**Hand-over note: relocatable robot cell for drilling aircraft panels**

The buyer is an integrator. It sets a cell up at one customer's hangar bay, runs the job, then moves the cell to the next bay or site. It wants an industrial arm with a drilling head, on a platform that travels as one unit. Expect ten a year.

**The job**
- Dry 6.35 mm holes through aluminium stacks up to 20 mm, within 0.5 mm of position, six a minute.
- The stack is pressed together with 1 kN while it is drilled.
- Panels are 6 m long and stand upright, 1 m from the cell. Hole rows run from 0.8 to 3.0 m above the floor.
- Chips must not reach the floor.
- Each new cutter is proved on a scrap piece first.
- The integrator also fits its own tools: 125 kg at an ISO 9409-1-125-6-M10 flange. A tool change may take five minutes.

**The site**
- Their fork truck lifts 6.5 t at a load centre of 1.2 m. Its tines are 250 x 100 mm, at 1,067 mm centres.
- Doors are 4 m high. The bay leaves 5.0 x 3.7 m of floor for the cell, with its doors shut and the arm parked.
- Floors are uneven.
- Supply is 480 V three-phase, 12 kW, with air at 6.2 bar.
- Dusty hangar, up to 40 °C; IP54.
- People walk past. No fence may be left on the floor. ISO 10218-2 applies.

**Repair and price**
- They have lost months waiting for sealed robot units. They want to replace motors, reducers and bearings themselves, from open catalogues.
- They aim to pay no more than $450,000 per cell.

# The design

**What the panel asks of the arm**

The rail centre lies 1.0 m inside the cell's working edge, so the panel is 2.0 m from the arm's upright axis. The nose stands 330 mm ahead of the wrist centre, which therefore works 1.67 m out. Arm masses below are estimates.

**1. A six-metre panel: a short rail under the arm**

The links measure 1,075 mm and 1,745 mm, 2.82 m together. From a fixed base, the top corner of the panel puts the wrist 3.12 m from the shoulder, even with the tool turned outward. A longer arm would load the shoulder and elbow more. The rail gives 2,517 mm between its limit switches. The arm then reaches 1.74 m past each end of that travel, which needs about 2.3 m from the shoulder.

**2. Moved by truck, standing on feet**

Driven wheels would add batteries, drives and a soft base, and the customer already has a truck. Two fork tubes, 296 x 136 mm inside, take the tines. Four M30 feet level the skid. The front pair is set from above, through the deck.

With arm and load stretched over the working side, the overhang is about 1.0 t·m about the rear feet. The rest of the cell holds it with more than three times that.

**3. An arm the owner can repair**

A bought arm saves design work and patterns, but it is the sealed unit that stopped the buyer before. This arm uses catalogue servos, cycloidal reducers and bearings in our own castings. One 30 N·m servo type drives the rail and J1 to J3; one 8 N·m type drives J4 to J6. This keeps spares and price down.

| Axis | Needs | Has, rated |
|---|---|---|
| Rail | 2.3 t, with the rotor's inertia, at 2 m/s²: 4.6 kN | 30 x 10 / 0.0446 m = 6.7 kN, 6 after losses |
| J1 | 1.3 kN, clamping and drill thrust, x 1.74 m = 2.3 kN·m | 4.5 kN·m |
| J2 | stretched with 125 kg, worst at 35° forward: about 8.2 kN·m, less 2.2 from springs = 6.0 | 5.5 kN·m, 15 at peak |
| J3 | about 4.8 kN·m, stretched with 125 kg | 4.9 kN·m |
| J4, J5 | 1.3 kN x 0.385 m = 500 N·m | 710 N·m |
| J6 | drill axis crosses its axis: no thrust torque | 355 N·m |
| Feed | a few hundred newtons | 2π x 1.3 / 0.005 = 1.6 kN, 1.3 after losses |

The wrist head's own weight takes about 40 of J5's 710 N·m. A 125 kg tool may then have its centre 0.55 m from the J5 axis, or 0.33 m beyond the flange.

**4. Springs carry the shoulder**

J2 can't hold the stretched arm alone. Three nested springs, about 71 N/mm together, are compressed some 320 mm at full lean. They pull 23 kN on a lever of 241 mm, or 5.5 kN·m. A jacking screw in the lid takes their load for service.

**5. Wrist motors behind the elbow**

Three motors of 9.8 kg at the wrist instead would add 0.6 kN·m to J3 and take it past its rating. They sit behind the elbow and drive three concentric shafts. The inner one, 20 mm thick and 1.85 m long, would whirl somewhere between 800 and 1,200 rpm, depending on how stiffly its rear bearings hold it. Its motor can turn it at 2,000. A bronze steady at mid-length raises the limit to about 3,000.

The forearm is aluminium A356 because its weight hangs on J2 and J3. Base, turret, lower arm and the two wrist castings are ductile iron.

**6. Rails straight after welding**

The stretched arm puts about 12 kN·m across rails 420 mm apart. With the weight, that is roughly 20 kN on the worst block, so the guides are size 45 with long blocks. Their pads are welded on as 25 mm bar, then milled to 20 in line. The rack and the master rail lie against two sides of one milled rib.

**7. The drill feeds, not the arm**

Pushing the drill with the whole arm would put its flexibility into the hole. Here the arm presses a fixed nose on the skin, and a ring load cell reads the force. The spindle then slides 100 mm on its own guides. The drill emerges 35 mm: enough for 20 mm of stack, the point and break-out. The spindle is cooled by compressed air, which the site supplies.

A pneumatic changer passes power, signals, air and chips, so the head comes off whole. It parks on three posts. The changer is released only while a coded switch reads the parked head.

**8. Chips and cables through the middle of J1**

An outside loop would limit J1 and catch on the cell. A pipe of 80 mm bore carries the 38 mm chip hose, two looms, two servo cables and an air line. They fill 57% of its 74 mm liners. J1 turns 370°, more than a fixed stop allows, so its stop dog swings aside.

**9. Open toward the panel, closed toward people**

Two laser scanners guard the working side. They stand out past the skid's corners, so that each also sees along one end. The operator's side and the ends beside it have steel skins and polycarbonate windows. Each end has one guard-locked door. The coupon table stands inside, within the parked arm's reach.

**10. Heat in a closed cabinet**

About 800 W is lost inside. A small side fan and a larger rear one blow through filter mats, and two filtered outlets let the air out. The estimated rise is 9 K.

**Making ten a year**

- **Skid and frame:** sawn tube and laser-cut plate, welded. The front beam is folded from 8 mm sheet, so its fork windows are cut while it is flat.
- **Skins, lower doors, cabinet:** laser-cut sheet, folded for the cabinet, powder-coated.
- **Arm castings:** sand cast, which needs patterns but no dies. This asks for draft, core openings and stock on the bores. Bores and seats are then milled.
- **Carriage:** flame-cut S355, ground to 49 mm.
- **Spur gears:** ten per cell, 16MnCr5, hobbed, case-hardened and ground.
- **Head plates:** milled aluminium 6061.
- **Bought:** servos, reducers, bevel pairs, guides, rack, changer, spindle, dress pack, arm controller, vacuum and safety devices.

**Assembly and service**

1. Weld the skid, bed and frame; mill the pads; paint; fit the feet.
2. Fit guides, rack, buffers, energy chain, carriage and rail drive.
3. Build the arm on the bench. Press the cable pipe into the bare base, so that no press load passes through the J1 bearings.
4. Screw the J2 and J3 input gears to their motor shafts. Motor and gear later draw out together.
5. Lift the arm on; two dowels and eight M20 screws hold it.
6. Fit head, dress pack, controller, vacuum and table.
7. Fit skins, doors, scanners, tool stand, cabinet and console; run the cables; prove the stop circuit; calibrate.

**Check against the brief**

- **Panel 6 m, rows 0.8 to 3.0 m:** met by link geometry: the top corners need 2.3 m of the links' 2.82. Collisions are to be tested.
- **125 kg:** to be tested at full stretch, once the arm is weighed. With the tool's centre 0.33 m from the flange face, J2 needs about 6.0 kN·m on estimated masses. That is more than the 5.5 it can lift without pause, but it lifts through that pose briefly, within its peak. Held still, its 215:1 reducer asks 6,000 / 215 = 28 N·m of the motor's 30, and is itself just at its rated 6.0 kN·m. If the arm proves heavier, the balancer needs stronger springs; their stress, their room and J2's load without a tool then have to be worked out. J3, at 4.8 of its 4.9 kN·m, has no springs and would need a larger reducer.
- **Flange:** met; ISO 9409-1-125-6-M10, once the changer, the dress plate and their dowel are off. For a quick change, a tool needs its own changer plate; the whole changer and the dress plate then count in the 125 kg.
- **Hole position 0.5 mm:** to be tested. The joints have no output encoders, so accuracy rests on calibration and the head's camera.
- **20 mm stack:** met on drill length: 35 mm emerges, 13 more than stack and point.
- **1 kN clamping:** met on drive torque: with drill thrust, J1 needs 2.3 of 4.5 kN·m, J5 0.5 of 0.71.
- **Six holes a minute, tool change in five minutes, chip capture:** to be tested.
- **Cutter proving:** met, on the coupon table.
- **Truck:** tines fit. Mass is 5.5 t, an estimate, against 6.5; weight and load centre are to be tested.
- **Door:** met, about 3.3 m of 4 with the arm parked; the truck may lift it 0.6 m.
- **Floor space:** met, 4.4 x 3.3 m of 5.0 x 3.7, with the console swung out.
- **Uneven floor:** four adjustable feet level the skid. Whether their travel suffices isn't shown; the buyer has to say how uneven the floors are.
- **480 V and air:** met in voltage and pressure; the spindle's air flow has to be worked out.
- **12 kW:** to be tested. The arm controller's 12 kVA, the spindle's 4.7 kW and the vacuum's 2.2 together exceed it, so the load over a cycle must first be calculated, and the drives limited to suit.
- **IP54:** to be tested. The cabinet has door seals and filtered vents; the bought controller stands outside it and needs its own rating.
- **40 °C:** to be tested. The cabinet would reach about 49 °C, with its drives derated.
- **No fence, ISO 10218-2:** no fence is used; compliance and stopping distances are to be tested. The arm can reach over the skins, which end at 1.83 m: its space needs a safety-rated limit.
- **Open spares:** met for motors and bearings. To be tested for reducers: their input gears are shaped for this arm, so suppliers must confirm them. Spur gears and shafts are made to drawing.
- **$450,000:** not costed. Shared servo types, sawn tube, sand casting and the customer's own truck serve it.

To change before release:
- A rail buffer takes 800 J, less than the estimated 1,170 J at 1 m/s. The drive or its brake must slow the carriage in the 120 mm before it. In case both fail, each end needs a larger buffer, for at least 1,170 J plus what the motor still pushes in; its force on the bed and the rail travel it costs have to be worked out. The model still has the 800 J buffers.

Still open:
- In a J1 crash the stop dog bends and is replaced. The controller limits speed near that stop; it must be proved to hold 60° a second, the most the dog can take.
- The last 15° of J3 over the back are barred, because the dress pack would meet the J2 motor. The J3 stop must bar them too, which isn't shown.

design.py (build123d, millimetres) builds the pieces and their assembly, and ends with product, the parts list, where each made piece names the folder of its shop programs. Its other words: bodies: what moves as one, the first standing still; joins: how the copies of a body hold; joints: a tree, each at 0 in the pose drawn; stops: copies that meet at the end of a range; loops: pins that close a linkage; couples: gears, screws, belts and cables; followers: pushed along until they touch; springs: their two ends; cables: drawn only; order: each copy with the way it comes from, and how far; show: about six seconds of the product at work; pushed: stays until it is moved on; yearly: how many are made in a year; spec: the ratings, loads, sizes and flows of such a product; drives: what moves each axis; tools: tool points with their payload; tolerances: datums, sizes and fits that matter, by piece. Part 1 of 9:

FILE: design.py
"""Relocatable aerospace drilling cell: a skid, a linear axis, a six-axis arm, a drilling head and their controls."""

import math
from bisect import bisect
from collections import defaultdict, namedtuple
from contextlib import contextmanager
from functools import cache
from itertools import accumulate

from build123d import *


# ---------------------------------------------------------------- skid
SKID_L, SKID_W, SKID_Z, SKID_H = 4267, 2160, 80, 305
MID, SKID_TOP = SKID_L / 2, SKID_Z + SKID_H
FRONT_W, FRONT_T = 180, 8
BEAM_W, BEAM_T, END_X = 150, 10, 90
WEB_WINDOW_X, WEB_WINDOW = 114, (62, 260, 8)  # from the front beam into each end beam
FORK_W, FORK_H, FORK_T, FORK_Z, FORK_PITCH, FORK_OUT = 320, 160, 12, 190, 1067, 12
CROSS_W, CROSS_T, CROSS_X = 100, 8, (400, 1050, MID, SKID_L - 1050, SKID_L - 400)
REAR_Y = 1690
DECK_T, DECK_X, DECK_Y, DECK_PLATES = 8, 100, (85, 1225), 3
DECK_TOP, DECK_BEARER = SKID_TOP + DECK_T, (100, 60, 5)
FEET = ((END_X, 1830), (CROSS_X[0], 480))  # and their twins at the right end
FOOT_D, FOOT_THREAD, FOOT_PITCH, FOOT_STUD, BOSS_D, BOSS_H, KEY_WAY_D = 130, 30, 2, (24, 120), 70, 30, 36

# ---------------------------------------------------------------- linear axis
RAIL_Y, GAUGE = 1500, 420
NEAR_Y, FAR_Y = RAIL_Y - GAUGE / 2, RAIL_Y + GAUGE / 2
BED_W, BED_H, BED_X, BED_FLOOR = 100, 380, END_X - BEAM_W / 2, 660
BED_TOP = SKID_TOP + BED_H
END_W, END_T, END_Z = 530, 20, 235
PAD_W, RACK_PAD_W, PAD_T, PAD_L, PAD_BAR, DATUM_H = 80, 125, 20, 2105, 25, 4  # each pad is two lengths, butted
PAD_TOP = BED_TOP + PAD_T
Guide = namedtuple("Guide", "w h length pitch screws screw sunk block_w block_l block_h clear holes")
GUIDE = Guide(45, 38, 3947, 105, 38, 12, 17, 86, 171, 70, 9.5, (80, 60))  # profile rail, size 45
BLOCK_X = 440
RACK, RACK_MODULE, RACK_L, RACK_X, RACK_PITCH, RACK_SCREWS, PINION_D = 29, 3, 3000, 2600, 125, 24, 89.1  # the pinion at its pitch circle
RACK_Y = FAR_Y + PAD_W / 2 - RACK_PAD_W
CARRIAGE_L, CARRIAGE_W, CARRIAGE_T, SEAT_T, NOTCH = 1130, 700, 49, 24, (30, 185)  # ground from plates of 50 and 25
CARRIAGE_TOP = PAD_TOP + GUIDE.block_h + CARRIAGE_T
GEARBOX_X, GEARBOX_Y, GEARBOX_D, GEARBOX_FLANGE, GEARBOX_RATIO = 440, RACK_Y + RACK_MODULE - RAIL_Y - PINION_D / 2 - 0.05, 130, 35, 10
STOP_X, STOP_L, STOP_W, STOP_H, STOP_T, STOP_FOOT_T, BUFFER_D, BUFFER_L, BUFFER_Z = 140, 105, 80, 140, 5, 20, 80, 80, 880
RAIL_END, OVERTRAVEL = STOP_X + BUFFER_L + CARRIAGE_L / 2 - NOTCH[0], 120  # a limit switch trips so far before each buffer
TROUGH_X, TROUGH_Y, TROUGH_L, TROUGH_W, TROUGH_H = 2960, 1020, 1980, 240, 90
CHAIN_W, CHAIN_H, CHAIN_ROOM, CHAIN_END_L, CHAIN_X, CHAIN_TAIL = 226, 84, (200, 62), 60, 2060, 380

# ---------------------------------------------------------------- enclosure
TUBE, TUBE_T, SKIN = 50, 5, 3
FACE_Y, LEFT_X, RIGHT_X, TOP_Z, SKIN_Z = 25, 40, 4243, 1830, SKID_TOP + 3
POST_Y, LEFT_POST_X, RIGHT_POST_X = FACE_Y + SKIN + TUBE / 2, LEFT_X + SKIN + TUBE / 2, RIGHT_X - SKIN - TUBE / 2
SPLIT_X, SEAM_Z, WAIST_Z, TOP_RAIL_H = 1600, 660, 1140, 30
CABINET_POST_X, CORNER_X, WINDOW_POST_X, DOOR_POST_X, END_POST_Y = (112, 610, 1143), 1635, 1762, (2420, 3685), 1125
SKIN_ROWS, DOOR_POST_ROWS, WINDOW_ROWS, WAIST_SCREW_X = (416, 697), (435, 770), (1204, 1509), (2420, 2881, 3312, 3685)
WINDOW, PANE_JOINT, PANE_T, PANE_LAP = (1815, 4135, 1232, 1770), 2925, 6, 26
END_WINDOW = (122, 1060, 1245, 1750)
SINGLE_DOOR, DOUBLE_DOOR, DOUBLE_MID, DOOR_TOP, DOOR_GAP = (1720, 2268), (2503, 3617), 2985, 997, 3
SINGLE_HINGE_Z, DOUBLE_HINGE_Z, SINGLE_LATCH_Z = (465, 902), (440, 946), (425, 928)
HINGE_W, HINGE_H, HINGE_T, HINGE_D, HINGE_OUT, HINGE_HOLES = 62, 78, 4, 12, 7, (21, 25)
HANDLE_L, HANDLE_D, HANDLE_OUT, HANDLE_IN, HANDLE_Z = 184, 18, 45, 48, 688
LATCH_L, LATCH_W, LATCH_T, LATCH_HOLE = 34, 44, 14, 20
GATE_POST_Y, GATE_POST_W, STRIKE_POST_Y, SILL_Z, LEFT_SKIN_Y = 360, 100, 1030, 790, 1235
GATE, GATE_RIM, GATE_T = (413, 1002, 815, 1828), 42, 8
GATE_HINGE_Z, GATE_LATCH_Z, GATE_HANDLE_Z, END_HINGE_Z, END_LATCH_Z = (994, 1653), (946, 1698), sum(GATE[2:]) / 2, (1360, 1635), (1340, 1655)
GLAND_AT, NIPPLE_AT, LEFT_ROWS = (695, 602), (243, 602), (450, 706)
TABLE_Y, TABLE_LEG_Y, TABLE_T = 900, 740, 8  # the legs stand clear of the arm's supply cables
TABLE_TOP = WAIST_Z + TUBE / 2 + TABLE_T
COUPON_TABLE, COUPON_TABLE_T, STAND_H, COUPON = (3300, 540, 1100, 600), 20, 30, (240, 160, 3)
VACUUM_AT, VACUUM_D, VACUUM_TOP, SETTER_AT = (2040, 333), 380, 1640, (2440, 360)
LOCK_GAP, BOLT, BOLT_PLATE, BOLT_SCREWS = 5, (10, 24), (24, 70, 3), 54  # the guard locks of the gate and the end door
CONTROLLER_AT, CONTROLLER = (3060, 380), (600, 470, 500)
# Each scanner stands out past its corner: its field runs along the whole end of the skid, and overlaps the other's on the working side.
SCANNER_AT, SCANNER_Z, SCANNER_R, SCANNER_HEAD = (BED_X - END_T, 2230), 195, 56, (92, 118)
GUARD_T, GUARD_TIP, GUARD_R, GUARD_Z, CAP_T = 12, (20, 2459), 32, 146, 10
# The head is parked in the bay behind the bed, on three posts
PARK_AT, PARK_T, PARK_POST, PARK_PIN, PARK_POSTS, TOOL_TAG_X = (520, 2090), 12, (24, 79), 12, ((108, -48), (108, 76), (228, 0)), 194
PARK_OUTLINE, PARK_SCREWS = [(35, 1795), (200, 1795), (440, 1900), (440, SKID_W), (260, SKID_W), (175, 1985), (35, 1985)], (70, 140, 0, END_X, 1890)

# ---------------------------------------------------------------- cabinet and console
CABINET_X, CABINET_Z, CABINET_Y, CABINET_T, CABINET_R = (45, 1575), (780, 1840), (31, 305), 2, 2
CABINET_DOOR_Y, CABINET_DOOR_D, CABINET_SPLIT, CABINET_HINGE_Z, CABINET_FEET_X = 10, 20, (869, 900), (835, 1462, 1796), (200, 500, 1120, 1420)
PANEL_AT, PANEL = (1244, 1502), (288, 244)
ISOLATOR_AT, PORT_AT, E_STOP_AT, RESET_AT = (990, 1475), (1000, 1650), (1466, 1498), (1466, 1397)
FAN_AT, CONNECTOR_AT, SOCKET_AT, LOCK_Z = (125, 942), (135, 1138), (125, 1290), 1595
VENT_AT, VENT, VENT_CUT = (186, 1660), 204, 177  # in the right wall
# Most of the cooling air comes in low through the rear wall
REAR_FAN_AT, REAR_VENT_AT = (990, 1130), (392, 1520)
REAR_FAN, REAR_FAN_CUT, REAR_FAN_SCREWS, GRILLE_T, FILTER_DEPTH, FAN_RING = 255, 224, 237, 12, 25, (200, 190, 110)  # the ring's outside, bore and depth
REAR_CUTS, FILTER_PLAY = ((REAR_FAN_AT, REAR_FAN_CUT), (REAR_VENT_AT, VENT_CUT)), 3  # both housings reach through the back plate
BACK_PLATE, BACK_PLATE_T, BACK_GAP, PLATE_BOSS_D, DIN_L, DIN_Z = (1420, 950), 3, 12, 30, 1200, (1680, 940)
CONSOLE_X, CONSOLE_Z, CONSOLE_H, CONSOLE_D, CONSOLE_SCREW_PITCH, CONSOLE_ROW = (62, 1598), 573, 136, 28, 310, 59
SLIDER_X, SLIDER_L, SWIVEL_OUT = 615, 130, 48
TRAY_AT, TRAY, MONITOR_AT, MONITOR, MONITOR_TILT = (955, -415, 897), (600, 250, 4), (965, -255, 1180), (560, 325), 7

# ---------------------------------------------------------------- arm: axes, and their angles as drawn
RAIL_AT, J1_AT, J2_AT, J3_AT = 1940, -26, -8, 54.5
J2_OUT, J2_UP, LOWER_L, J4_UP, FORE_L, FLANGE_OUT = 312, 670, 1075, 225, 1730, 215

# Cycloidal reducers, along their axis from the case's seat toward the output. Screws are (bolt circle, count, thread).
Reducer = namedtuple("Reducer", "d spigot back flange front output case_screws output_screws input_d ratio")
R1 = Reducer(440, 370, 40, 40, 85, 340, (405, 16, 12), (270, 12, 16), 130, 76)
R2 = Reducer(350, 285, 70, 35, 75, 265, (318, 16, 12), (200, 16, 16), 60, 215)
R3 = Reducer(315, 250, 65, 35, 65, 230, (280, 16, 12), (170, 12, 16), 60, 215)
R4 = Reducer(236, 190, 35, 25, 50, 175, (214, 12, 8), (140, 12, 10), 70, 63)
R5 = Reducer(190, 150, 22, 20, 45, 145, (170, 12, 8), (110, 10, 10), 44, 63)
R6 = Reducer(160, 120, 20, 18, 38, 110, (142, 12, 6), (98, 12, 6), 30, 41)
PILOT, LEAD_IN, SHIM = 5, 1, 0.5
SQUEEZE, GASKET_SHEET = 0.2, 1  # of O-rings and flat gaskets
GASKET = GASKET_SHEET * (1 - SQUEEZE)

# Servos, along their shaft from the flange face.
Servo = namedtuple("Servo", "side flange body cap pilot screws shaft shaft_l key rotor")
LARGE = Servo(174, 18, 222, 56, 114.3, (200, 4, 12), 35, 70, 10, 100)
SMALL = Servo(130, 14, 116, 30, 110, (145, 4, 8), 24, 45, 8, 68)
FEED = Servo(60, 8, 98, 22, 50, (70, 4, 4), 14, 45, 5, 32)
# The input gears of J2 and J3 ride on their motors' shafts: a keyed slip fit, held by a screw in the shaft's M12 centre hole.
INPUT_GAP, INPUT_PLAY, INPUT_ROOM, INPUT_SCREW, INPUT_GRIP, INPUT_RECESS = 12, 0.03, 1, (12, 65), 45, 32

# base
BASE_L, BASE_W, BASE_T, BASE_BOX, BASE_BOX_W, BASE_BOX_H, BASE_DECK, BASE_WALL = 650, 610, 35, 445, 300, 185, 35, 16
BASE_HOLES, BASE_DOWEL, BASE_PADS = ((282, 212), (232, 262)), (285, 265), (200, 180)
# turret
J1_SEAT, TURRET_R, TURRET_TOP, J1_MOTOR_Z, J1_MOTOR_TURN, PIPE_D, PIPE_BORE = 300, 272, 405, 430, -115, 90, 80
BASE_TOP = J1_SEAT - R1.front
J1_GEAR, J1_PINION, J1_MODULE, J1_FACE, J1_GEAR_Z, J1_PAD = 80, 30, 3, 30, 345, 94
J1_OFFSET = J1_MODULE * (J1_GEAR + J1_PINION) / 2
PIPE_SEAT, PIPE_COLLAR, PIPE_TIP, LINER_BORE, LINER_MOUTH = 92, (100, 4), (85, 8), 74, 10  # the tip: diameter and length of the cone that opens the lip seal
TRUNK_D, TRUNK_BORE, TRUNK_Z, TRUNK_BOSS, TRUNK_HOLE = 38, 32, 62, (80, 298), 46  # the chip hose from the vacuum to the turret, and its way into the base
SWIVEL_R, SWIVEL_TURN, SWIVEL_BOSS, SWIVEL_POST, SWIVEL_L = 242, -55, (44, 400), 130, 110
J2_SEAT, J2_MOTOR_Y, J2_BOSS, MOTOR_RECESS = 55, -45, 192, 260
# hard stops, a little past each end of J1 and J2; the dog swings aside, so that J1 can make more than one turn
J1_TRAVEL, DOG_PIVOT, DOG, DOG_SWING, DOG_PAD, DOG_PAD_AT, DOG_LUG = 185, 400, (172, 34, 39), 25, (50, 30, 12), 85, (58, 60, 33)
STRIKER_R, STRIKER, STRIKER_ROOT, STRIKER_BOSS, STRIKER_PRESS = 250, (40, 110), (56, 75), (104, 95), 0.05
J2_TRAVEL, J2_STOP_R, J2_LUG_D, J2_LUG_PAST = (-60, 76), 235, 76, 21
J2_LUG_TURNS, J2_LUG_Y, LUG_WEB_T = (J2_TRAVEL[0] - J2_LUG_PAST, J2_TRAVEL[1] + J2_LUG_PAST), (-22, J2_SEAT + R2.front - 6), 70
LUG_WEB = ((90, 160), (20, 260))  # from the J2 boss to each lug: half width and distance from the axis, at its foot and its tip
# balancer
TRUNNION, CRANK, PIN_D, PIN_PLAY, EAR_T, CLEVIS = (-331, 230, 640), 245, 40, 0.02, 34, (54, 140)
POT_D, POT_WALL, POT_BACK, POT_FRONT, POT_SEAT, POT_SPAN, ROD_D, ROD_L, PISTON_T = 270, 11, -350, 232, 200, 330, 50, 634, 22
ROD_END_L, SPRING_STEP, LID_T, JACK = 75, 6, 12, (20, 50)
Coil = namedtuple("Coil", "d wire turns free raised")  # raised: its seat on the spring plate
# Together they pull 6 kN with the arm upright, and 23 kN or 5.6 kN m at the end of J2.
COILS = {"Outer spring": Coil(236, 22, 7.25, 585, 0), "Middle spring": Coil(186, 18, 9, 570, SPRING_STEP), "Inner spring": Coil(144, 14, 12, 595, 2 * SPRING_STEP)}
# lower arm: rows of (height, rear, front, inner side, outer side, fullness, parting)
J3_SEAT, J3_MOTOR_Y, J3_BOSS, COLLAR_Y = 105, -15, 176, -130
J2_FACE, J3_FACE, LOWER_SIDE, LOWER_BOSS, LOWER_WALL, LOWER_PARTING, MOUTH_D, CUP_FLOOR = J2_SEAT + R2.front, J3_SEAT + R3.front, 385, 190, 12, 270, 260, 35
LOWER_ROWS = [(z, rear, front, inner, outer, (3.5, 6), LOWER_PARTING) for z, rear, front, inner, outer in (
    (20, -168, 172, 142, 362), (200, -135, 196, 146, 372), (450, -112, 192, 160, 376), (680, -102, 186, 176, 368), (860, -128, 182, 180, 358), (1055, -170, 168, 182, 348))]
PLUG_AT, STOP_BLOCK_AT, STOP_BLOCK, J3_LUG_TURN = (36, 736), (89, 841), (76, 64, 20), 36.5
# forearm: rows of (length, underside, top, half width, fullness)
FORE_BACK, FORE_NOSE, FORE_WALL, BULKHEAD = -165, 1400, 13, (-56, -20)
FORE_ROWS = [(x, under, top, -half, half, n, 0) for x, under, top, half, n in (
    (BULKHEAD[1], -150, 345, 112, 4), (60, -140, 347, 114, 4), (130, -108, 349, 116, 3.7), (200, -52, 351, 118, 3.3), (280, 16, 352, 119, 2.9),
    (380, 70, 351, 120, 2.6), (500, 100, 348, 120, 2.3), (750, 107, 344, 118, 2), (1050, 105, 345, 120, 2), (FORE_NOSE - 40, 102, 348, 123, 2))]
GEAR_CASE_ROWS = [(x, under, top, -half, half, 5, 0) for x, under, top, half in ((FORE_BACK - 4, 72, 368, 136), (-60, 108, 372, 137), (120, 138, 373, 136), (260, 150, 372, 134), (360, 158, 369, 132))]
FORE_TOP, FORE_SEAT = 378, FORE_BACK + GASKET
SEAL_WALL, J4_SEAL, J4_SEAL_SEAT = (FORE_NOSE - 65, FORE_NOSE - 49), (R4.input_d, 85, 8), 10  # it shuts the J4 reducer's grease off from the forearm
# wrist drive
WRIST_MODULE, WRIST_PINION, WRIST_WHEEL, WRIST_FACE, MOTOR_PLATE_T = 2.5, 24, 48, 18, 25
WRIST_OFFSET = WRIST_MODULE * (WRIST_PINION + WRIST_WHEEL) / 2
WHEEL_X, MOTOR_TURN = {4: -80, 5: -120, 6: -160}, {4: 30, 5: 150, 6: 270}
SHAFTS = {4: (50, 5, -62, 1420), 5: (35, 5, -102, 1630), 6: (20, 0, -177, 1670)}  # diameter, wall, rear end, front end
SHAFT_PIN_X, SHAFT_FLAT, SHAFT_FLAT_L, HUB_D = {4: -23, 5: -93, 6: -133}, 2, 30, {4: 65, 5: 52, 6: 38}
SHAFT_FLOAT, SOCKET_PLAY, FUNNEL = 3, 0.05, 6  # each shaft slides in its socket, so that no length in the forearm sets a bevel's mesh
PLATE_HOLES, PLATE_DOWEL = ((70, 350), (85, 150), (85, 105)), (108, 186)
WRIST_BACK, NECK_D, NECK_BORE, NECK_BEARING_X, BARREL_D, BARREL_BORE, J5_SEAT = FORE_NOSE + R4.front - FORE_L, 114, 90, -82, 160, 110, -73
J5_BEVEL, J6_BEVEL, CHEEK_TEETH, CHEEK_Y, CHEEK_R, CROSS_BEARING_Y, CHEEK_GEAR_Y = 40, 19, 45, (85, 130), 76, (40, 85), 102
CROSS_X2 = WRIST_MODULE * CHEEK_TEETH
J6_SEAT, HEAD_D, DISC_D, DISC_T = 160, 170, 212, 27
FLANGE_D, FLANGE_PILOT, FLANGE_SCREWS, FLANGE_PIN = 160, 80, (125, 6, 10), 10  # ISO 9409-1-125-6-M10
CHANGER_PIN_IN = 18  # how far the flange's dowel enters the tool changer

# ---------------------------------------------------------------- dress pack, in the forearm's coordinates
DRESS_Y, DRESS_W, DRESS_TOP, CARRIER_D, HOSE_D, CARRIER_Z = -55, 120, 606, 88, 56, 680
CARRIER_PATH = [(450, -192, 334), (232, -196, 298), (61, -200, 232), (-72, -208, 193), (-178, -206, 231), (-241, -186, 337), (-243, -118, 487), (-180, -66, 616), (-60, DRESS_Y, CARRIER_Z),
                (120, DRESS_Y, CARRIER_Z), (330, DRESS_Y, CARRIER_Z), (520, DRESS_Y, CARRIER_Z - 6), (630, -80, 600), (722, -118, 480), (847, -170, 291), (990, -225, 58), (1085, -250, -100)]
HOSE_PATH = [(211, -278, 280), (60, -284, 198), (-76, -296, 113), (-190, -300, 101), (-273, -284, 156), (-327, -244, 274), (-336, -172, 440), (-287, -108, 598), (-195, -65, 716), (-60, DRESS_Y, 766),
             (120, DRESS_Y, 786), (320, DRESS_Y, 800), (550, DRESS_Y, 770), (738, -112, 615), (844, -182, 430), (935, -256, 231), (1019, -308, 52), (1097, -335, -104)]
SLEEVE_L, SLEEVE_T = 300, 2
CLAMPS = ((8, 9), (11, 12))  # the points of the two paths that each clamp grips

# ---------------------------------------------------------------- drilling head, from the flange
DRESS_PLATE_T, CHANGER_D, CHANGER_T = 12, 160, (35, 28)
TOOL_BACK, TOOL_T, TOOL_Y, TOOL_Z, CHEEK_FRONT = DRESS_PLATE_T + sum(CHANGER_T), 15, (-70, 118), (-250, 120), 215
SLIDE = Guide(15, 15, 330, 60, 6, 4, 5.3, 34, 61, 28, 4.3, (26, 26))  # profile rail, size 15
SLIDE_Y, SLIDE_Z, SADDLE_Z, SADDLE_H, SADDLE_T, SADDLE_Y, SLIDE_BLOCKS, STROKE = 40, -70, -55, 170, 12, (-68, 115), 70, 100
SADDLE_X = TOOL_BACK + TOOL_T + SLIDE.block_h
SPINDLE_W, SPINDLE_Z, SPINDLE_FEET, DRILL_D, DRILL_L, NOSE_Z, NOSE_D, NOSE_BORE = 80, (-145, 110), (48, 72), 6.35, 101, -330, 60, 44
CELL_D, CELL_T, NOSE_FLANGE_T, CHIP_PORT, CHIP_TURN = 80, 15, 6, 25, -75
SPINDLE_X = SADDLE_X + SADDLE_T + SPINDLE_W / 2
SCREW_AT, SCREW_D, SCREW_LEAD, NUT_Z, BELT_SPAN, PULLEY_D, BELT_Z, BELT_W, BELT_TAKE_UP = (158, 88), 16, 5, (-35, -10), 207.5, 38, 149, 12, 1.5
BOARD, BOARD_T, BOARD_HOLES, BOARD_Z, BOARD_GAP, BOX = (90, 70), 1.6, (80, 60), -175, 8, (104, 84, 36)
BOARD_PLUGS, BOARD_INLET = (26, -26, 13, -13), 24
NODE_AT, NODE, NODE_SCREWS, NODE_PORTS = (151, -165), (116, 30, 20), 102, (-28, 0, 28)

# ---------------------------------------------------------------- materials and finishes
S235, S355, SHEET, C45, GEAR_STEEL = "mild steel S235", "structural steel S355", "steel DC01", "steel C45", "case-hardening steel 16MnCr5"
IRON, CAST_ALU, ALU = "ductile iron", "aluminium A356", "aluminium 6061-T6"
ORANGE, YELLOW, GREY, BLACK, DARK = "#e2620a paint", "#f2c500 paint", "#d2d0cc paint", "#1b1b1b paint", "#333436 paint"
BLACK_PLASTIC, RED_PLASTIC, GREY_PLASTIC = "#1b1b1b plastic", "#b3202a plastic", "#8d9094 plastic"

# ---------------------------------------------------------------- the links' own frames
X, Y, Z = Vector(1, 0, 0), Vector(0, 1, 0), Vector(0, 0, 1)
CELL = Location()
SEAT = Pos(RAIL_AT, RAIL_Y, CARRIAGE_TOP + SEAT_T)
BASE = SEAT * Rot(0, 0, 90)
TURRET = SEAT * Rot(0, 0, J1_AT)
LOWER = TURRET * Pos(J2_OUT, 0, J2_UP) * Rot(0, J2_AT, 0)
FORE = LOWER * Pos(0, 0, LOWER_L) * Rot(0, J3_AT, 0)
WRIST = FORE * Pos(FORE_L, 0, J4_UP)
HEAD = WRIST * Rot(0, -(J2_AT + J3_AT), 0)
TOOL = HEAD * Pos(FLANGE_OUT, 0, 0)
PULL = Vector(J2_OUT - CRANK * math.cos(math.radians(J2_AT)) - TRUNNION[0], 0, J2_UP + CRANK * math.sin(math.radians(J2_AT)) - TRUNNION[2])
BALANCER = TURRET * Pos(*TRUNNION) * Rot(0, -math.degrees(math.atan2(PULL.Z, PULL.X)), 0)
SPRING_L = POT_SEAT + ROD_L + ROD_END_L - PULL.length


# ================================================================ features
PITCH = {3: 0.5, 4: 0.7, 5: 0.8, 6: 1, 8: 1.25, 10: 1.5, 12: 1.75, 16: 2, 20: 2.5, 24: 3}
CLEARANCE = {3: 3.4, 4: 4.5, 5: 5.5, 6: 6.6, 8: 9, 10: 11, 12: 13.5, 16: 17.5, 20: 22}
CAP_HEAD, BUTTON_HEAD = {3: 5.5, 4: 7, 5: 8.5, 6: 10, 8: 13, 10: 16, 12: 18, 16: 24, 20: 30}, {4: (7.6, 2.2), 5: (9.5, 2.75), 6: (10.5, 3.3), 8: (14, 4.4)}
COUNTERBORE, KEY_SIZE = {4: 8, 5: 10, 6: 11, 8: 15, 10: 18, 12: 20, 16: 26, 20: 33}, {3: 2.5, 4: 3, 5: 4, 6: 5, 8: 6, 10: 8, 12: 10, 16: 14, 20: 17}
KEY_PROUD, KEY_ROOM = {5: 2, 8: 3, 10: 3, 12: 3}, 0.3  # DIN 6885: how far a key of that width stands out of its shaft, and the room over it in a hub
DRILL_POINT = math.tan(math.radians(31))  # a 118 degree point, as a share of the radius
HOLE_LEAD = 0.01  # a blind hole begins just outside its face, so that it is open on a slanted one too
Hole = namedtuple("Hole", "kind at way d depth")  # kind: clear, sunk (a counterbore), tap or ream
PIECES, HOLES = {}, defaultdict(list)


def made(name, material, finish, **more):
    """Marks the function of a piece that the shop makes."""
    PIECES[name] = {"folder": name.lower().replace(" ", "_"), "material": material, "finish": finish, **more}
    return cache


def bought(name, what, finish, kg, material="steel", **more):
    """Marks the function of a piece that is sold as such."""
    PIECES[name] = {"bought": what, "finish": finish, "material": material, "grams": round(kg * 1000, 1), **more}
    return cache


def stud(d, length, pitch=None):
    return [{"male": True, "d": d, "pitch": pitch or PITCH[d], "from": [0, 0, 0], "to": [0, 0, -length]}]


def facing(at, way, x=None):
    """The place whose z axis points along way."""
    return Location(Plane(Vector(at), x_dir=x or (Y if abs(way.X) > 0.9 else X), z_dir=way))


def point(frame, at=(0, 0, 0)):
    return (frame * Pos(Vector(at))).position


def heading(frame, way):
    return point(frame, way) - frame.position


def polar(r, degrees):
    return r * math.cos(math.radians(degrees)), r * math.sin(math.radians(degrees))


def ring_of(circle, count, z=0, start=None):
    """Points on a bolt circle, half a pitch off the x axis unless start says otherwise."""
    return [(*polar(circle / 2, (180 / count if start is None else start) + 360 * k / count), z) for k in range(count)]


def corners(dx, dy, z=0, x=0, y=0):
    return [(x + i * dx / 2, y + j * dy / 2, z) for i in (-1, 1) for j in (-1, 1)]


def row(count, pitch):
    return [(k - (count - 1) / 2) * pitch for k in range(count)]


def rod(d, start, way, length):
    return Solid.make_cylinder(d / 2, length, Plane(Vector(start), z_dir=way))


def brick(x0, x1, y0, y1, z0, z1, r=0, axis=Axis.Z):
    """A block between these faces, with the edges along axis rounded."""
    block = Solid.make_box(x1 - x0, y1 - y0, z1 - z0, Plane((x0, y0, z0)))
    return block.fillet(r, block.edges().filter_by(axis)) if r else block


def turned(outline, at=CELL, r=0):
    """An outline of (radius, height), revolved about z; r rounds its corners."""
    with BuildPart() as part:
        with BuildSketch(Plane.XZ) as half:
            Polygon(*outline, align=None)
            if r:
                fillet([v for v in half.vertices() if v.X > 1], r)
        revolve(axis=Axis.Z)
    return at * part.part


def slab(outline, plane, thickness, r=0):
    """An outline on a plane, extruded along the plane's normal; r rounds its corners."""
    with BuildPart() as part:
        with BuildSketch(plane) as sketch:
            Polygon(*outline, align=None)
            if r:
                fillet(sketch.vertices(), r)
        extrude(amount=abs(thickness), dir=plane.z_dir * math.copysign(1, thickness))
    return part.part


def across(y):
    """The plane at y whose sketch axes are x and z; its normal is -y."""
    return Plane((0, y, 0), x_dir=X, z_dir=-Y)


def cut(*tools):
    add(list(tools), mode=Mode.SUBTRACT)


def gland(ring, z, way):
    """The groove for an O-ring of (bore, cord), sunk along way into the face at z; the ring fills three quarters of it."""
    (bore, cord), floor = ring, z + way * ring[1] * (1 - SQUEEZE)
    return turned([(bore / 2, z), (bore / 2 + 1.3 * cord, z), (bore / 2 + 1.3 * cord, floor), (bore / 2, floor)])


def drill_depth(hole):
    """How far the drill's full diameter goes."""
    return hole.depth + {"tap": 2 * PITCH.get(hole.d, 0), "ream": 2}.get(hole.kind, 0)


def drill_size(hole):
    return {"tap": round(hole.d - PITCH.get(hole.d, 0) + 0.01, 1), "ream": hole.d - 0.2}.get(hole.kind, hole.d)


def hole_shape(hole):
    r, core, deep = hole.d / 2, drill_size(hole) / 2, drill_depth(hole)
    if hole.kind in ("clear", "sunk"):
        return rod(hole.d, hole.at, hole.way, hole.depth)
    full = deep - 0.5 if hole.kind == "ream" else hole.depth
    outline = [(0, 0, -HOLE_LEAD), (r, 0, -HOLE_LEAD), (r, 0, full), (core, 0, full), (core, 0, deep), (0, 0, deep + core * DRILL_POINT)]
    return facing(hole.at, hole.way, Plane((0, 0, 0), z_dir=hole.way).x_dir) * Solid.revolve(Face(Wire.make_polygon(outline)), 360, Axis.Z)


def drilled(name):
    """Cuts the holes of every screw and pin that the assembly puts into this piece."""
    for kinds in (("sunk",), ("clear", "tap", "ream")):
        if tools := [hole_shape(h) for h in HOLES[name] if h.kind in kinds]:
            cut(*tools)


Tube = namedtuple("Tube", "w h wall length")
TUBES, FOLDS, TURNED = {}, {}, {}


def box_tube(name, w, h, wall, length):
    """A length of rectangular tube along z, centred on its origin; wall 0 gives a flat bar."""
    TUBES[name] = Tube(w, h, wall, length)
    with BuildPart() as part:
        with BuildSketch():
            if wall:
                RectangleRounded(w, h, 2 * wall)
                RectangleRounded(w - 2 * wall, h - 2 * wall, wall, mode=Mode.SUBTRACT)
            else:
                Rectangle(w, h)
        extrude(amount=length / 2, both=True)
        drilled(name)
    return part.part


def plate(name, w, h, t, r=0, windows=(), holes=()):
    """A flat sheet under z = 0, centred on its origin. windows: (x, y, width, height, radius); holes: (x, y, diameter)."""
    with BuildPart() as part:
        with BuildSketch():
            RectangleRounded(w, h, r) if r else Rectangle(w, h)
            for x, y, wide, high, radius in windows:
                with Locations((x, y)):
                    RectangleRounded(wide, high, radius, mode=Mode.SUBTRACT)
            for x, y, d in holes:
                with Locations((x, y)):
                    Circle(d / 2, mode=Mode.SUBTRACT)
        extrude(amount=-t)
        drilled(name)
    return part.part


def folded(name, w, h, t, r, flanges):
    """A sheet under z = 0, w by h outside, with flanges folded down to a depth: {side's angle from +x: depth}."""
    FOLDS[name] = (w, h, t, r, flanges)
    back = {side: (r + t) * (side in flanges) for side in (0, 90, 180, 270)}
    gap = t if len(flanges) == 4 else 0  # relief at a box's corners
    with BuildPart() as part:
        add(brick(-w / 2 + back[180], w / 2 - back[0], -h / 2 + back[270], h / 2 - back[90], -t, 0))
        for side, depth in flanges.items():
            out, wide = (w / 2, h) if side in (0, 180) else (h / 2, w)
            start, end = -wide / 2 + back[(side - 90) % 360] + gap, wide / 2 - back[(side + 90) % 360] - gap
            with BuildSketch(across(start), mode=Mode.PRIVATE) as leg:
                with BuildLine():
                    CenterArc((out - r - t, -r - t), r + t, 0, 90)
                    Line((out - r - t, 0), (out - r - t, -t))
                    CenterArc((out - r - t, -r - t), r, 0, 90)
                    Polyline((out - t, -r - t), (out - t, -depth), (out, -depth), (out, -r - t))
                make_face()
            add(Rot(0, 0, side) * extrude(leg.sketch, amount=end - start, dir=Y, mode=Mode.PRIVATE))
    return part.part


def lathe_piece(name, outline, *more):
    """A turned outline with its holes, less any further cuts."""
    TURNED[name] = outline
    with BuildPart() as part:
        add(turned(outline))
        if more:
            cut(*more)
        drilled(name)
    return part.part


def spur_teeth(module, teeth, z0, z1, backlash):
    """An involute wheel of 20 degrees with a tooth on +x."""
    pitch = module * teeth / 2
    base, tip, root = pitch * math.cos(math.radians(20)), pitch + module, pitch - 1.25 * module
    involute = lambda r: math.tan(a := math.acos(min(base / r, 1))) - a
    half = lambda r: math.degrees((math.pi * module / 2 - backlash) / (2 * pitch) + involute(pitch) - involute(r))
    foot, heel = root + 0.5 * module, half(root + 0.5 * module) + math.degrees(0.44 * module / root)
    edges = []
    for a in (360 * k / teeth for k in range(teeth)):
        for s in (-1, 1):
            edges += [Edge.make_three_point_arc(*[polar(r, a + s * half(r)) for r in (foot, pitch, tip)]),
                      Edge.make_tangent_arc(polar(root, a + s * heel), polar(1, a + s * (heel - 90)), polar(foot, a + s * half(foot)))]
        edges += [Edge.make_line(polar(tip, a - half(tip)), polar(tip, a + half(tip))), Edge.make_line(polar(root, a + heel), polar(root, a + 360 / teeth - heel))]
    return Pos(0, 0, z0) * Solid.extrude(Face(Wire(edges)), Z * (z1 - z0))


def ribbed(path, ribs, bore):
    """A hollow conduit along a path; ribs: the (step, diameter) pairs that repeat along it."""
    spine = Edge.make_spline([Vector(p) for p in path])
    period, planes, side = sum(step for step, _ in ribs), [], Y
    repeats = round(spine.length / period)
    steps = [(0, ribs[-1][1]), *ribs * repeats]
    for s in accumulate(step for step, _ in steps):
        at, way = spine.position_at(min(s / (period * repeats), 1)), spine.tangent_at(min(s / (period * repeats), 1))
        side = (side - way * side.dot(way)).normalized()
        planes.append(Plane(at, x_dir=side, z_dir=way))
    outside, inside = [Wire.make_circle(d / 2, p) for p, (_, d) in zip(planes, steps)], [Wire.make_circle(bore / 2, p) for p in planes[::len(ribs)]]
    skins = [f for wires in (outside, inside) for f in Shell.make_loft(wires, ruled=True).faces()]
    return Solid(Shell([*skins, *(Face(outside[k], [inside[k]]) for k in (0, -1))])).fix()


# ================================================================ lofted bodies
def section(x, y0, y1, z0, z1, n, mid, slope, side):
    """The outline across X at x: y0 to y1 wide at height mid, z0 to z1 high. n: 2 an ellipse, 3 full, 6 nearly square; (above, below) if they differ. Both halves lean in from mid by slope, the draft."""
    y, half, edges = (y0 + y1) / 2, (y1 - y0) / 2, []
    for high, power in zip((z1 - mid, z0 - mid), n if isinstance(n, tuple) else (n, n)):
        if abs(high) < 1e-6:
            edges.append(Edge.make_line((x, y1, mid), (x, y0, mid)))
            continue
        lean = min(slope * abs(high), 0.6 * half)
        turns = [k * math.pi / 400 for k in range(401)]
        rise = [abs(math.sin(t)) ** (2 / power) if 0 < k < 400 else 0 for k, t in enumerate(turns)]
        fine = [Vector(x, y + (half - lean * r) * math.copysign(abs(math.cos(t)) ** (2 / power), math.cos(t)), mid + high * r) for t, r in zip(turns, rise)]
        run = [0, *accumulate((b - a).length for a, b in zip(fine, fine[1:]))]
        spots = [(bisect(run, s := run[-1] * k / 12) - 1, s) for k in range(1, 12)]
        points = [fine[0], *(fine[i] + (fine[i + 1] - fine[i]) * ((s - run[i]) / (run[i + 1] - run[i])) for i, s in spots), fine[-1]]
        ways = [Vector(0, -lean, way * high).normalized() * (run[-1] / 12) for way in (1, -1)]
        edges.append(Edge.make_spline(points, ways, parameters=list(range(13)), scale=False))
    return Wire([edges[side < 0], Edge.make_line((x, y0, mid), (x, y1, mid))] if side else edges)


def rounded(s, depth, how):
    """Rows that close the end s over depth: a "dome", a barrel about "y" or "z" (which narrows at its tip, for draft), or "flat" with an edge of that radius."""
    x, y0, y1, z0, z1, n, mid = s
    y, out = (y0 + y1) / 2, []
    for f in (0.12, 0.2, 0.3, 0.4, 0.5, 0.6, 0.7, 0.8, 0.87, 0.93, 0.97, 0.99, 1):
        fy, fz = {"dome": (f, f), "y": (1, f), "z": (f, 1 - (1 - f) ** 4 * 1.3), "flat": (1, 1)}[how]
        edge = abs(depth) * (1 - f) * (how == "flat")
        out.append((x + depth * (1 - math.sqrt(1 - f * f)), y + (y0 - y) * fy + edge, y + (y1 - y) * fy - edge, mid + (z0 - mid) * fz + edge, mid + (z1 - mid) * fz - edge, n, mid))
    return out


def even(rows):
    """Rows at even steps, on curves that pass through the given ones and never overshoot them: a loft through uneven sections bulges."""
    flat = [(*r[:5], *(r[5] if isinstance(r[5], tuple) else (r[5], r[5])), r[6]) for r in rows]
    steps = [math.hypot(b[0] - a[0], max(abs(v - u) for u, v in zip(a[1:5], b[1:5]))) for a, b in zip(flat, flat[1:])]
    rates = [[(v - u) / h for u, v in zip(a, b)] for a, b, h in zip(flat, flat[1:], steps)]
    slopes = [rates[0], *([2 * p * q / (p + q) if p * q > 0 else 0 for p, q in zip(a, b)] for a, b in zip(rates, rates[1:])), rates[-1]]
    out, count = [], min(max(round(sum(steps) / 15), 20), 40)
    for i in range(count):
        s, k = i * sum(steps) / (count - 1), 0
        while k < len(steps) - 1 and s > steps[k]:
            s, k = s - steps[k], k + 1
        t, h = s / steps[k], steps[k]
        r = [(1 + 2 * t) * (1 - t) ** 2 * a + t * (1 - t) ** 2 * h * p + t * t * (3 - 2 * t) * b + t * t * (t - 1) * h * q for a, b, p, q in zip(flat[k], flat[k + 1], slopes[k], slopes[k + 1])]
        out.append((*r[:5], (r[5], r[6]), r[7]))
    return out


def laid(rows, wall, start, end, past):
    rows = [(*r[:5], r[5] if len(r) > 5 else 2.5, r[6] if len(r) > 6 else (r[3] + r[4]) / 2) for r in rows]
    if wall:
        slope = lambda k, i: (rows[min(k + 1, len(rows) - 1)][i] - rows[max(k - 1, 0)][i]) / (rows[min(k + 1, len(rows) - 1)][0] - rows[max(k - 1, 0)][0])
        rows = [(r[0], *(r[i] + wall * math.hypot(1, slope(k, i)) * (1 if i % 2 else -1) for i in range(1, 5)), *r[5:]) for k, r in enumerate(rows)]
    for way, how in ((1, start), (-1, end)):
        first, rest = (rows[0], rows[1:]) if way > 0 else (rows[-1], rows[-2::-1])
        first = (first[0] + way * (wall if how else -past * bool(wall)), *first[1:])
        rows = ((rounded(first, way * max(how[0] - wall, 1), how[1]) if how else [first]) + rest)[::way]
    return even(rows)


def body(rows, wall=0.0, start=None, end=None, side=0, past=1.0, draft=1.5, at=Plane.XY):
    """A smooth solid along X through rows (x, y0, y1, z0, z1, n, mid); n and mid may be left off; mid = z0 (a flat bottom) is for solid bodies with square or dome ends only.
    start, end: (depth, "dome", "y", "z" or "flat") closes that end inside the first or last x, round or with an edge radius, and the next row lies further in than depth; None cuts it square and leaves it open.
    With wall: the room inside, which runs past an open end. side: 1 or -1 gives only what lies above or below mid; a room then reaches 1 past it, so that a half shell is the one less the other. at: where X, Y and Z lie."""
    rows = [(*r[:6], r[6] - side * bool(wall)) for r in laid(rows, wall, start, end, past)]
    near = [(rows[max(k - 1, 0)], rows[min(k + 1, len(rows) - 1)]) for k in range(len(rows))]
    steep = [min(math.hypot(1, max(abs(b[1] - a[1]), abs(b[2] - a[2])) / (b[0] - a[0])), 4) for a, b in near]
    return Solid.make_loft([at * section(*r, math.tan(math.radians(draft)) * s, side) for r, s in zip(rows, steep)])


# ================================================================ skid
FORK_X = (MID - FORK_PITCH / 2, MID + FORK_PITCH / 2)
FORK_L = REAR_Y + BEAM_W / 2 + 2 * FORK_OUT
END_BEAM_L, END_BEAM_Y = SKID_W - CAP_T - FRONT_W, (SKID_W - CAP_T + FRONT_W) / 2
CROSS_L, CROSS_Y = REAR_Y - BEAM_W / 2 - FRONT_W, (REAR_Y - BEAM_W / 2 + FRONT_W) / 2
REAR_OUTER_L = FORK_X[0] - FORK_W / 2 - END_X - BEAM_W / 2
FORK_WINDOWS = [(x - MID, SKID_Z + SKID_H / 2 - FORK_Z, FORK_W, FORK_H, 2 * FORK_T) for x in FORK_X]
DECK_L = (SKID_L - 2 * DECK_X) / DECK_PLATES


@made("Front beam", S235, ORANGE)
def make_front_beam():
    """Folded, and closed by its web: no machine cuts the fork windows in a tube of this length"""
    with BuildPart() as part:
        add(folded("Front beam", SKID_L, SKID_H, FRONT_T, 10, {90: FRONT_W - FRONT_T, 270: FRONT_W - FRONT_T}))
        with BuildSketch():
            for x, y, w, h, r in FORK_WINDOWS:
                with Locations((x, -y)):
                    RectangleRounded(w, h, r)
        extrude(amount=-FRONT_T, mode=Mode.SUBTRACT)
        drilled("Front beam")
    return part.part


@made("Front web", S235, ORANGE)
def make_front_web():
    windows = [(x, -y, w, h, r) for x, y, w, h, r in FORK_WINDOWS] + [(x, 0, *WEB_WINDOW) for x in row(2, SKID_L - 2 * WEB_WINDOW_X)]
    return plate("Front web", SKID_L, SKID_H, FRONT_T, windows=windows)


@made("Fork tube", S235, ORANGE)
def make_fork_tube():
    return box_tube("Fork tube", FORK_W, FORK_H, FORK_T, FORK_L)


@made("Left end beam", S235, ORANGE)
def make_left_end_beam():
    return box_tube("Left end beam", BEAM_W, SKID_H, BEAM_T, END_BEAM_L)


@made("Right end beam", S235, ORANGE)
def make_right_end_beam():
    return box_tube("Right end beam", BEAM_W, SKID_H, BEAM_T, END_BEAM_L)


@made("Beam cap", S235, ORANGE)
def make_beam_cap():
    return plate("Beam cap", BEAM_W, SKID_H, CAP_T, 2 * BEAM_T)


@made("Cross member", S235, ORANGE)
def make_cross_member():
    return box_tube("Cross member", CROSS_W, SKID_H, CROSS_T, CROSS_L)


@made("Outer rear beam", S235, ORANGE)
def make_outer_rear_beam():
    return box_tube("Outer rear beam", BEAM_W, SKID_H, BEAM_T, REAR_OUTER_L)

@made("Middle rear beam", S235, ORANGE)
def make_middle_rear_beam():
    return box_tube("Middle rear beam", BEAM_W, SKID_H, BEAM_T, FORK_PITCH - FORK_W)


DECK_BEARER_L = NEAR_Y + BED_W / 2 - FRONT_W


@made("Deck bearer", S235, ORANGE)
def make_deck_bearer():
    """Carries both edges at a joint of the deck, from the front beam to the bed."""
    return box_tube("Deck bearer", *DECK_BEARER, DECK_BEARER_L)


@made("Deck plate", S235, YELLOW)
def make_deck_plate():
    return plate("Deck plate", DECK_L - 2, DECK_Y[1] - DECK_Y[0], DECK_T, 5)


@made("Foot boss", S235, ORANGE)
def make_foot_boss():
    return lathe_piece("Foot boss", [(FOOT_THREAD / 2, 0), (BOSS_D / 2 - 2, 0), (BOSS_D / 2, 2), (BOSS_D / 2, BOSS_H), (FOOT_THREAD / 2, BOSS_H)])  # M30 x 2


PIECES["Foot boss"]["threads"] = [{"male": False, "d": FOOT_THREAD, "pitch": FOOT_PITCH, "from": [0, 0, 0], "to": [0, 0, BOSS_H]}]


FOOT_THREADS = [{"male": True, "d": FOOT_THREAD, "pitch": FOOT_PITCH, "from": [0, 0, FOOT_STUD[0]], "to": [0, 0, FOOT_STUD[1]]}]


@bought("Levelling foot", "levelling foot M30x2 with a locking patch and a hexagon on top, pad 130, 40 kN", "zinc steel", 2.1, threads=FOOT_THREADS)
def make_levelling_foot():
    low, high = FOOT_STUD
    with BuildPart() as part:
        add(turned([(0, 0), (FOOT_D / 2, 0), (FOOT_D / 2, 7), (28, low - 9), (FOOT_THREAD / 2, low - 9), (FOOT_THREAD / 2, high), (0, high)]))
        for z, flats, tall in ((low - 9, 36, 9), (high, 19, 14)):
            with BuildSketch(Plane.XY.offset(z)):
                RegularPolygon(flats / 2, 6, major_radius=False)
            extrude(amount=tall)
    return part.part


@bought("Foot nut", "thin nut M30x2", "zinc steel", 0.11, threads=[{"male": False, "d": FOOT_THREAD, "pitch": FOOT_PITCH, "from": [0, 0, 0], "to": [0, 0, -15]}])
def make_foot_nut():
    return ring_nut(FOOT_THREAD, 46, 15)


def ring_nut(d, flats, thickness):
    with BuildPart() as part:
        with BuildSketch():
            RegularPolygon(flats / 2, 6, major_radius=False)
            Circle(d / 2, mode=Mode.SUBTRACT)
        extrude(amount=-thickness)
    return part.part


@made("Type plate", "aluminium 5052-H32", DARK)
def make_type_plate():
    return plate("Type plate", 110, 30, 1.5, 8)


# ================================================================ linear axis
@made("Bed beam", S235, ORANGE)
def make_bed_beam():
    return box_tube("Bed beam", BED_W, BED_H, BEAM_T, SKID_L - 2 * BED_X)


@made("Bed floor", S235, ORANGE)
def make_bed_floor():
    return plate("Bed floor", SKID_L - 2 * BED_X, GAUGE - BED_W, 6)


BED_END_H = BED_TOP - END_Z


@made("Bed end plate", S235, ORANGE)
def make_bed_end_plate():
    with BuildPart() as part:
        with BuildSketch():
            RectangleRounded(END_W, BED_END_H, 20)
            for z, w, h in ((BED_TOP, GAUGE - BED_W, 2 * (BED_TOP - BED_FLOOR)), (475, 245, 100), (315, 315, 32)):  # channel, hand hole, lashing slot
                with Locations((0, z - END_Z - BED_END_H / 2)):
                    RectangleRounded(w, h, 10, mode=Mode.SUBTRACT)
        extrude(amount=-END_T)
    return part.part


@made("Guide pad", S235, ORANGE)
def make_guide_pad():
    """Milled and drilled in line with the rack pads, after the skid is welded; the seat stays bare."""
    return box_tube("Guide pad", PAD_W, PAD_T, 0, PAD_L)


DATUM = (RACK - RACK_PAD_W / 2, (RACK_PAD_W - PAD_W - GUIDE.w) / 2)  # across the rack pad: the rack's back, and the master rail's side


def rack_pad(name):
    """The rack and the master rail lie against the two sides of one milled rib."""
    with BuildPart() as part:
        Box(RACK_PAD_W, PAD_T, PAD_L)
        add(brick(*DATUM, PAD_T / 2, PAD_T / 2 + DATUM_H, -PAD_L / 2, PAD_L / 2))
        drilled(name)
    return part.part


@made("Left rack pad", S235, ORANGE)
def make_left_rack_pad():
    return rack_pad("Left rack pad")


@made("Right rack pad", S235, ORANGE)
def make_right_rack_pad():
    return rack_pad("Right rack pad")


def waist(g, grow):
    """Half of a profile rail's section, grown by a running clearance."""
    w, h = g.w / 2 + grow, g.h
    return [(w, 0), (w, 0.3 * h), (0.78 * w, 0.45 * h), (0.78 * w, 0.6 * h - grow), (w, 0.72 * h - grow), (w, h + grow)]


def profile_rail(name, g):
    with BuildPart() as part:
        add(slab(waist(g, 0) + [(-y, z) for y, z in waist(g, 0)[::-1]], Plane.YZ.offset(-g.length / 2), g.length))
        drilled(name)
    return part.part


def guide_block(name, g):
    with BuildPart() as part:
        add(brick(-0.36 * g.block_l, 0.36 * g.block_l, -g.block_w / 2, g.block_w / 2, g.clear, g.block_h, g.w / 15, Axis.X))
        add(brick(-g.block_l / 2, g.block_l / 2, 1 - g.block_w / 2, g.block_w / 2 - 1, g.clear + 0.5, g.block_h - 2))  # end caps with wipers
        cut(slab(waist(g, 0.05) + [(-y, z) for y, z in waist(g, 0.05)[::-1]], Plane.YZ.offset(-g.block_l), 2 * g.block_l))
        drilled(name)
    return part.part


LONG_GUIDE, RACK_SET = "profile rail guide size 45, rail 3947 with two long blocks", "helical rack and pinion set, module 3, rack 3000, pinion 28 teeth"
RAIL_GEARBOX = "planetary gearbox 10:1, size 130, 400 N m, peak 750 N m"


@bought("Guide rail", LONG_GUIDE, "steel", 41)
def make_guide_rail():
    return profile_rail("Guide rail", GUIDE)


@bought("Guide block", LONG_GUIDE, "steel", 3.6)
def make_guide_block():
    return guide_block("Guide block", GUIDE)


@bought("Rack", RACK_SET, "blackened steel", 18)
def make_rack():
    with BuildPart() as part:  # drawn to its pitch line
        add(brick(-RACK_L / 2, RACK_L / 2, RACK_MODULE, RACK, 0, RACK))
        drilled("Rack")
    return part.part


@bought("Rack pinion", RACK_SET, "blackened steel", 1.2)
def make_rack_pinion():
    with BuildPart() as part:
        Cylinder(PINION_D / 2, RACK, align=(Align.CENTER, Align.CENTER, Align.MIN))
        cut(keyed(40 - 0.03, 12, 0, RACK, 0.015))
    return part.part


def keyed(d, key, z0, z1, play=0):
    """A shaft with its parallel key toward +x; with play, the room that it needs."""
    return rod(d, (0, 0, z0), Z, z1 - z0) + brick(0, d / 2 + KEY_PROUD[key] + play, -key / 2, key / 2, z0, z1)


GEARBOX_DROP = CARRIAGE_TOP - PAD_TOP - RACK - 7


@bought("Rail gearbox", RAIL_GEARBOX, BLACK, 13)
def make_rail_gearbox():
    with BuildPart() as part:
        add(brick(-115, 115, -LARGE.side / 2, LARGE.side / 2, 0, GEARBOX_FLANGE, 12))
        add(rod(GEARBOX_D, (0, 0, 0), -Z, GEARBOX_DROP))
        cut(turned([(0, -GEARBOX_DROP), (20.05, -GEARBOX_DROP), (20.05, -66), (50.05, -66), (50.05, -43), (30.05, -43), (30.05, GEARBOX_FLANGE - 5),
                    (LARGE.pilot / 2, GEARBOX_FLANGE - 5), (LARGE.pilot / 2, GEARBOX_FLANGE), (0, GEARBOX_FLANGE)]))
        drilled("Rail gearbox")
    return part.part


@bought("Rail gearbox output", RAIL_GEARBOX, "steel", 2.5)
def make_rail_gearbox_output():
    with BuildPart() as part:
        add(turned([(0, -GEARBOX_DROP - 6), (20, -GEARBOX_DROP - 6), (20, -65.9), (50, -65.9), (50, -43.1), (0, -43.1)]))
        add(keyed(40, 12, -GEARBOX_DROP - 6 - RACK, -GEARBOX_DROP - 6))
    return part.part


@bought("Rail gearbox input", RAIL_GEARBOX, "steel", 0.9)
def make_rail_gearbox_input():
    with BuildPart() as part:
        add(rod(60, (0, 0, -42.6), Z, 66))
        cut(keyed(LARGE.shaft, LARGE.key, GEARBOX_FLANGE - LARGE.shaft_l - 1, 30))
    return part.part


@made("Carriage", S355, ORANGE)
def make_carriage():
    x, y, (deep, wide) = CARRIAGE_L / 2, CARRIAGE_W / 2, NOTCH
    half = [(x - deep, -y), (x - deep, wide - y), (x, wide - y), (x, y)]  # the buffers meet it in the two notches
    with BuildPart() as part:
        add(slab(half + [(-u, v) for u, v in half[::-1]], Plane.XY, -CARRIAGE_T, 12))
        cut(rod(GEARBOX_D + 6, (GEARBOX_X, GEARBOX_Y, 0), -Z, CARRIAGE_T))
        drilled("Carriage")
    return part.part


@made("Seat plate", S355, "blackened steel")
def make_seat_plate():
    return plate("Seat plate", BASE_W + 10, BASE_L + 10, SEAT_T, 30, holes=[(0, 0, 400)])  # ground flat for the arm


@made("Buffer foot", S235, BLACK)
def make_buffer_foot():
    return plate("Buffer foot", STOP_L + 10, STOP_W + 16, STOP_FOOT_T, 4)


@made("Buffer plate", S235, BLACK)
def make_buffer_plate():
    return plate("Buffer plate", STOP_W, STOP_H, STOP_FOOT_T)


@made("Buffer gusset", S235, BLACK)
def make_buffer_gusset():
    return slab([(0, 0), (STOP_L - STOP_FOOT_T, 0), (STOP_L - STOP_FOOT_T, 12), (12, STOP_H), (0, STOP_H)], Plane.XY, -STOP_T)


@bought("Rail buffer", "cellular polyurethane buffer 80 x 80 with stud M12, 800 J, 40 kN", "#a5522a rubber", 0.4, "rubber PUR", threads=stud(12, 16))
def make_rail_buffer():
    """Stops carriage and arm, once the limit switch has had the drive or its brake slow them."""
    return turned([(0, -16), (6, -16), (6, 0), (BUFFER_D / 2, 0), (BUFFER_D / 2, BUFFER_L - 8), (BUFFER_D / 2 - 8, BUFFER_L), (0, BUFFER_L)])


LIMIT_Z, LIMIT_H = 710, 140


@bought("Limit switch", "inductive safety limit switch 24 V, two channels, with M12 plugs in and out", BLACK_PLASTIC, 0.3, "PA6-GF30")
def make_limit_switch():
    with BuildPart() as part:  # it looks up at the carriage
        add([brick(-32, 32, -20, 20, 0, 5, 4), brick(-18, 18, -20, LIMIT_H, 0, 36, 3)])
        drilled("Limit switch")
    return part.part


@made("Chain trough", "galvanised steel DX51D", "zinc steel")
def make_chain_trough():
    with BuildPart() as part:
        add(folded("Chain trough", TROUGH_L, TROUGH_W, SKIN, SKIN, {90: TROUGH_H, 270: TROUGH_H}))
        drilled("Chain trough")
    return part.part


DRIVER_L, DRIVER_W, DRIVER_T, DRIVER_X = 315, 60, 10, 345
CHAIN_LOW, CHAIN_HIGH = DECK_TOP + SKIN + CHAIN_H / 2, CARRIAGE_TOP - CHAIN_H / 2
CHAIN_R, CHAIN_SIDE = (CHAIN_HIGH - CHAIN_LOW) / 2, (CHAIN_W + CHAIN_ROOM[0]) / 4
CHAIN = "energy chain 200 x 62 inside, bend radius 200, 2.6 m, with dividers and two end brackets with strain-relief combs"


@made("Chain driver", S235, BLACK)
def make_chain_driver():
    return plate("Chain driver", DRIVER_W, DRIVER_L, DRIVER_T, 10)


def chain_link(length):
    """Two side plates and two crossbars, about the chain's centre line."""
    w, h = CHAIN_ROOM
    with BuildPart() as part:
        add([brick(-length / 2, length / 2, y, y + (CHAIN_W - w) / 2, -CHAIN_H / 2, CHAIN_H / 2, 12, Axis.Y) for y in (-CHAIN_W / 2, w / 2)])
        add([brick(-12, 12, -w / 2, w / 2, z, z + (CHAIN_H - h) / 2) for z in (-CHAIN_H / 2, h / 2)])
    return part.part


def chain_end(name):
    with BuildPart() as part:  # every line is tied to its comb
        add(chain_link(CHAIN_END_L))
        add([brick(-CHAIN_END_L / 2, 0, y - 3, y + 3, -CHAIN_ROOM[1] / 2 - 6, -CHAIN_ROOM[1] / 2) for y in row(12, 16)])
        drilled(name)
    return part.part


@bought("Chain fixed end", CHAIN, BLACK_PLASTIC, 2.6, "PA6-GF30")
def make_chain_fixed_end():
    return chain_end("Chain fixed end")


@bought("Chain moving end", CHAIN, BLACK_PLASTIC, 2.6, "PA6-GF30")
def make_chain_moving_end():
    return chain_end("Chain moving end")


@bought("Chain bend", CHAIN, BLACK_PLASTIC, 3.4, "PA6-GF30")
def make_chain_bend():
    """The links that are in the bend at one time, and those before it that always lie in the trough."""
    w, h = CHAIN_ROOM
    with BuildPart() as part:
        add([Rot(90, 0, 0) * sector(CHAIN_R - CHAIN_H / 2, CHAIN_R + CHAIN_H / 2, -90, 180, y, y + (CHAIN_W - w) / 2) for y in (-CHAIN_W / 2, w / 2)])
        add([Rot(0, a, 0) * brick(CHAIN_R + r, CHAIN_R + r + 9, -w / 2, w / 2, -12, 12) for a in row(7, 25) for r in (-h / 2 - 9, h / 2)])
        add([brick(-CHAIN_TAIL, 0, y, y + (CHAIN_W - w) / 2, -CHAIN_R - CHAIN_H / 2, CHAIN_H / 2 - CHAIN_R) for y in (-CHAIN_W / 2, w / 2)])
        add([brick(x - 12, x + 12, -w / 2, w / 2, z - CHAIN_R, z - CHAIN_R + 9) for x in (u - CHAIN_TAIL / 2 for u in row(4, CHAIN_TAIL / 4)) for z in (-h / 2 - 9, h / 2)])
    return part.part


# ================================================================ enclosure
BEARER_Z, BEARER_L = CABINET_Z[0] - TUBE / 2, CORNER_X - TUBE / 2 - LEFT_X - SKIN
LONG_RAIL_L, END_RAIL_L = RIGHT_POST_X - CORNER_X - TUBE, END_POST_Y - POST_Y - TUBE
UNDER_WAIST, TABLE_L = WAIST_Z - TUBE / 2, RIGHT_POST_X - DOOR_POST_X[0]
GATE_POST_TOP, SILL_L = CABINET_Z[1] + 10, STRIKE_POST_Y - TUBE / 2 - GATE_POST_Y - GATE_POST_W / 2


def frame_tube(name, length, w=TUBE, h=TUBE):
    return box_tube(name, w, h, TUBE_T, length)


@made("Cabinet post", S235, ORANGE)
def make_cabinet_post():
    return frame_tube("Cabinet post", BEARER_Z - TUBE / 2 - SKID_TOP)
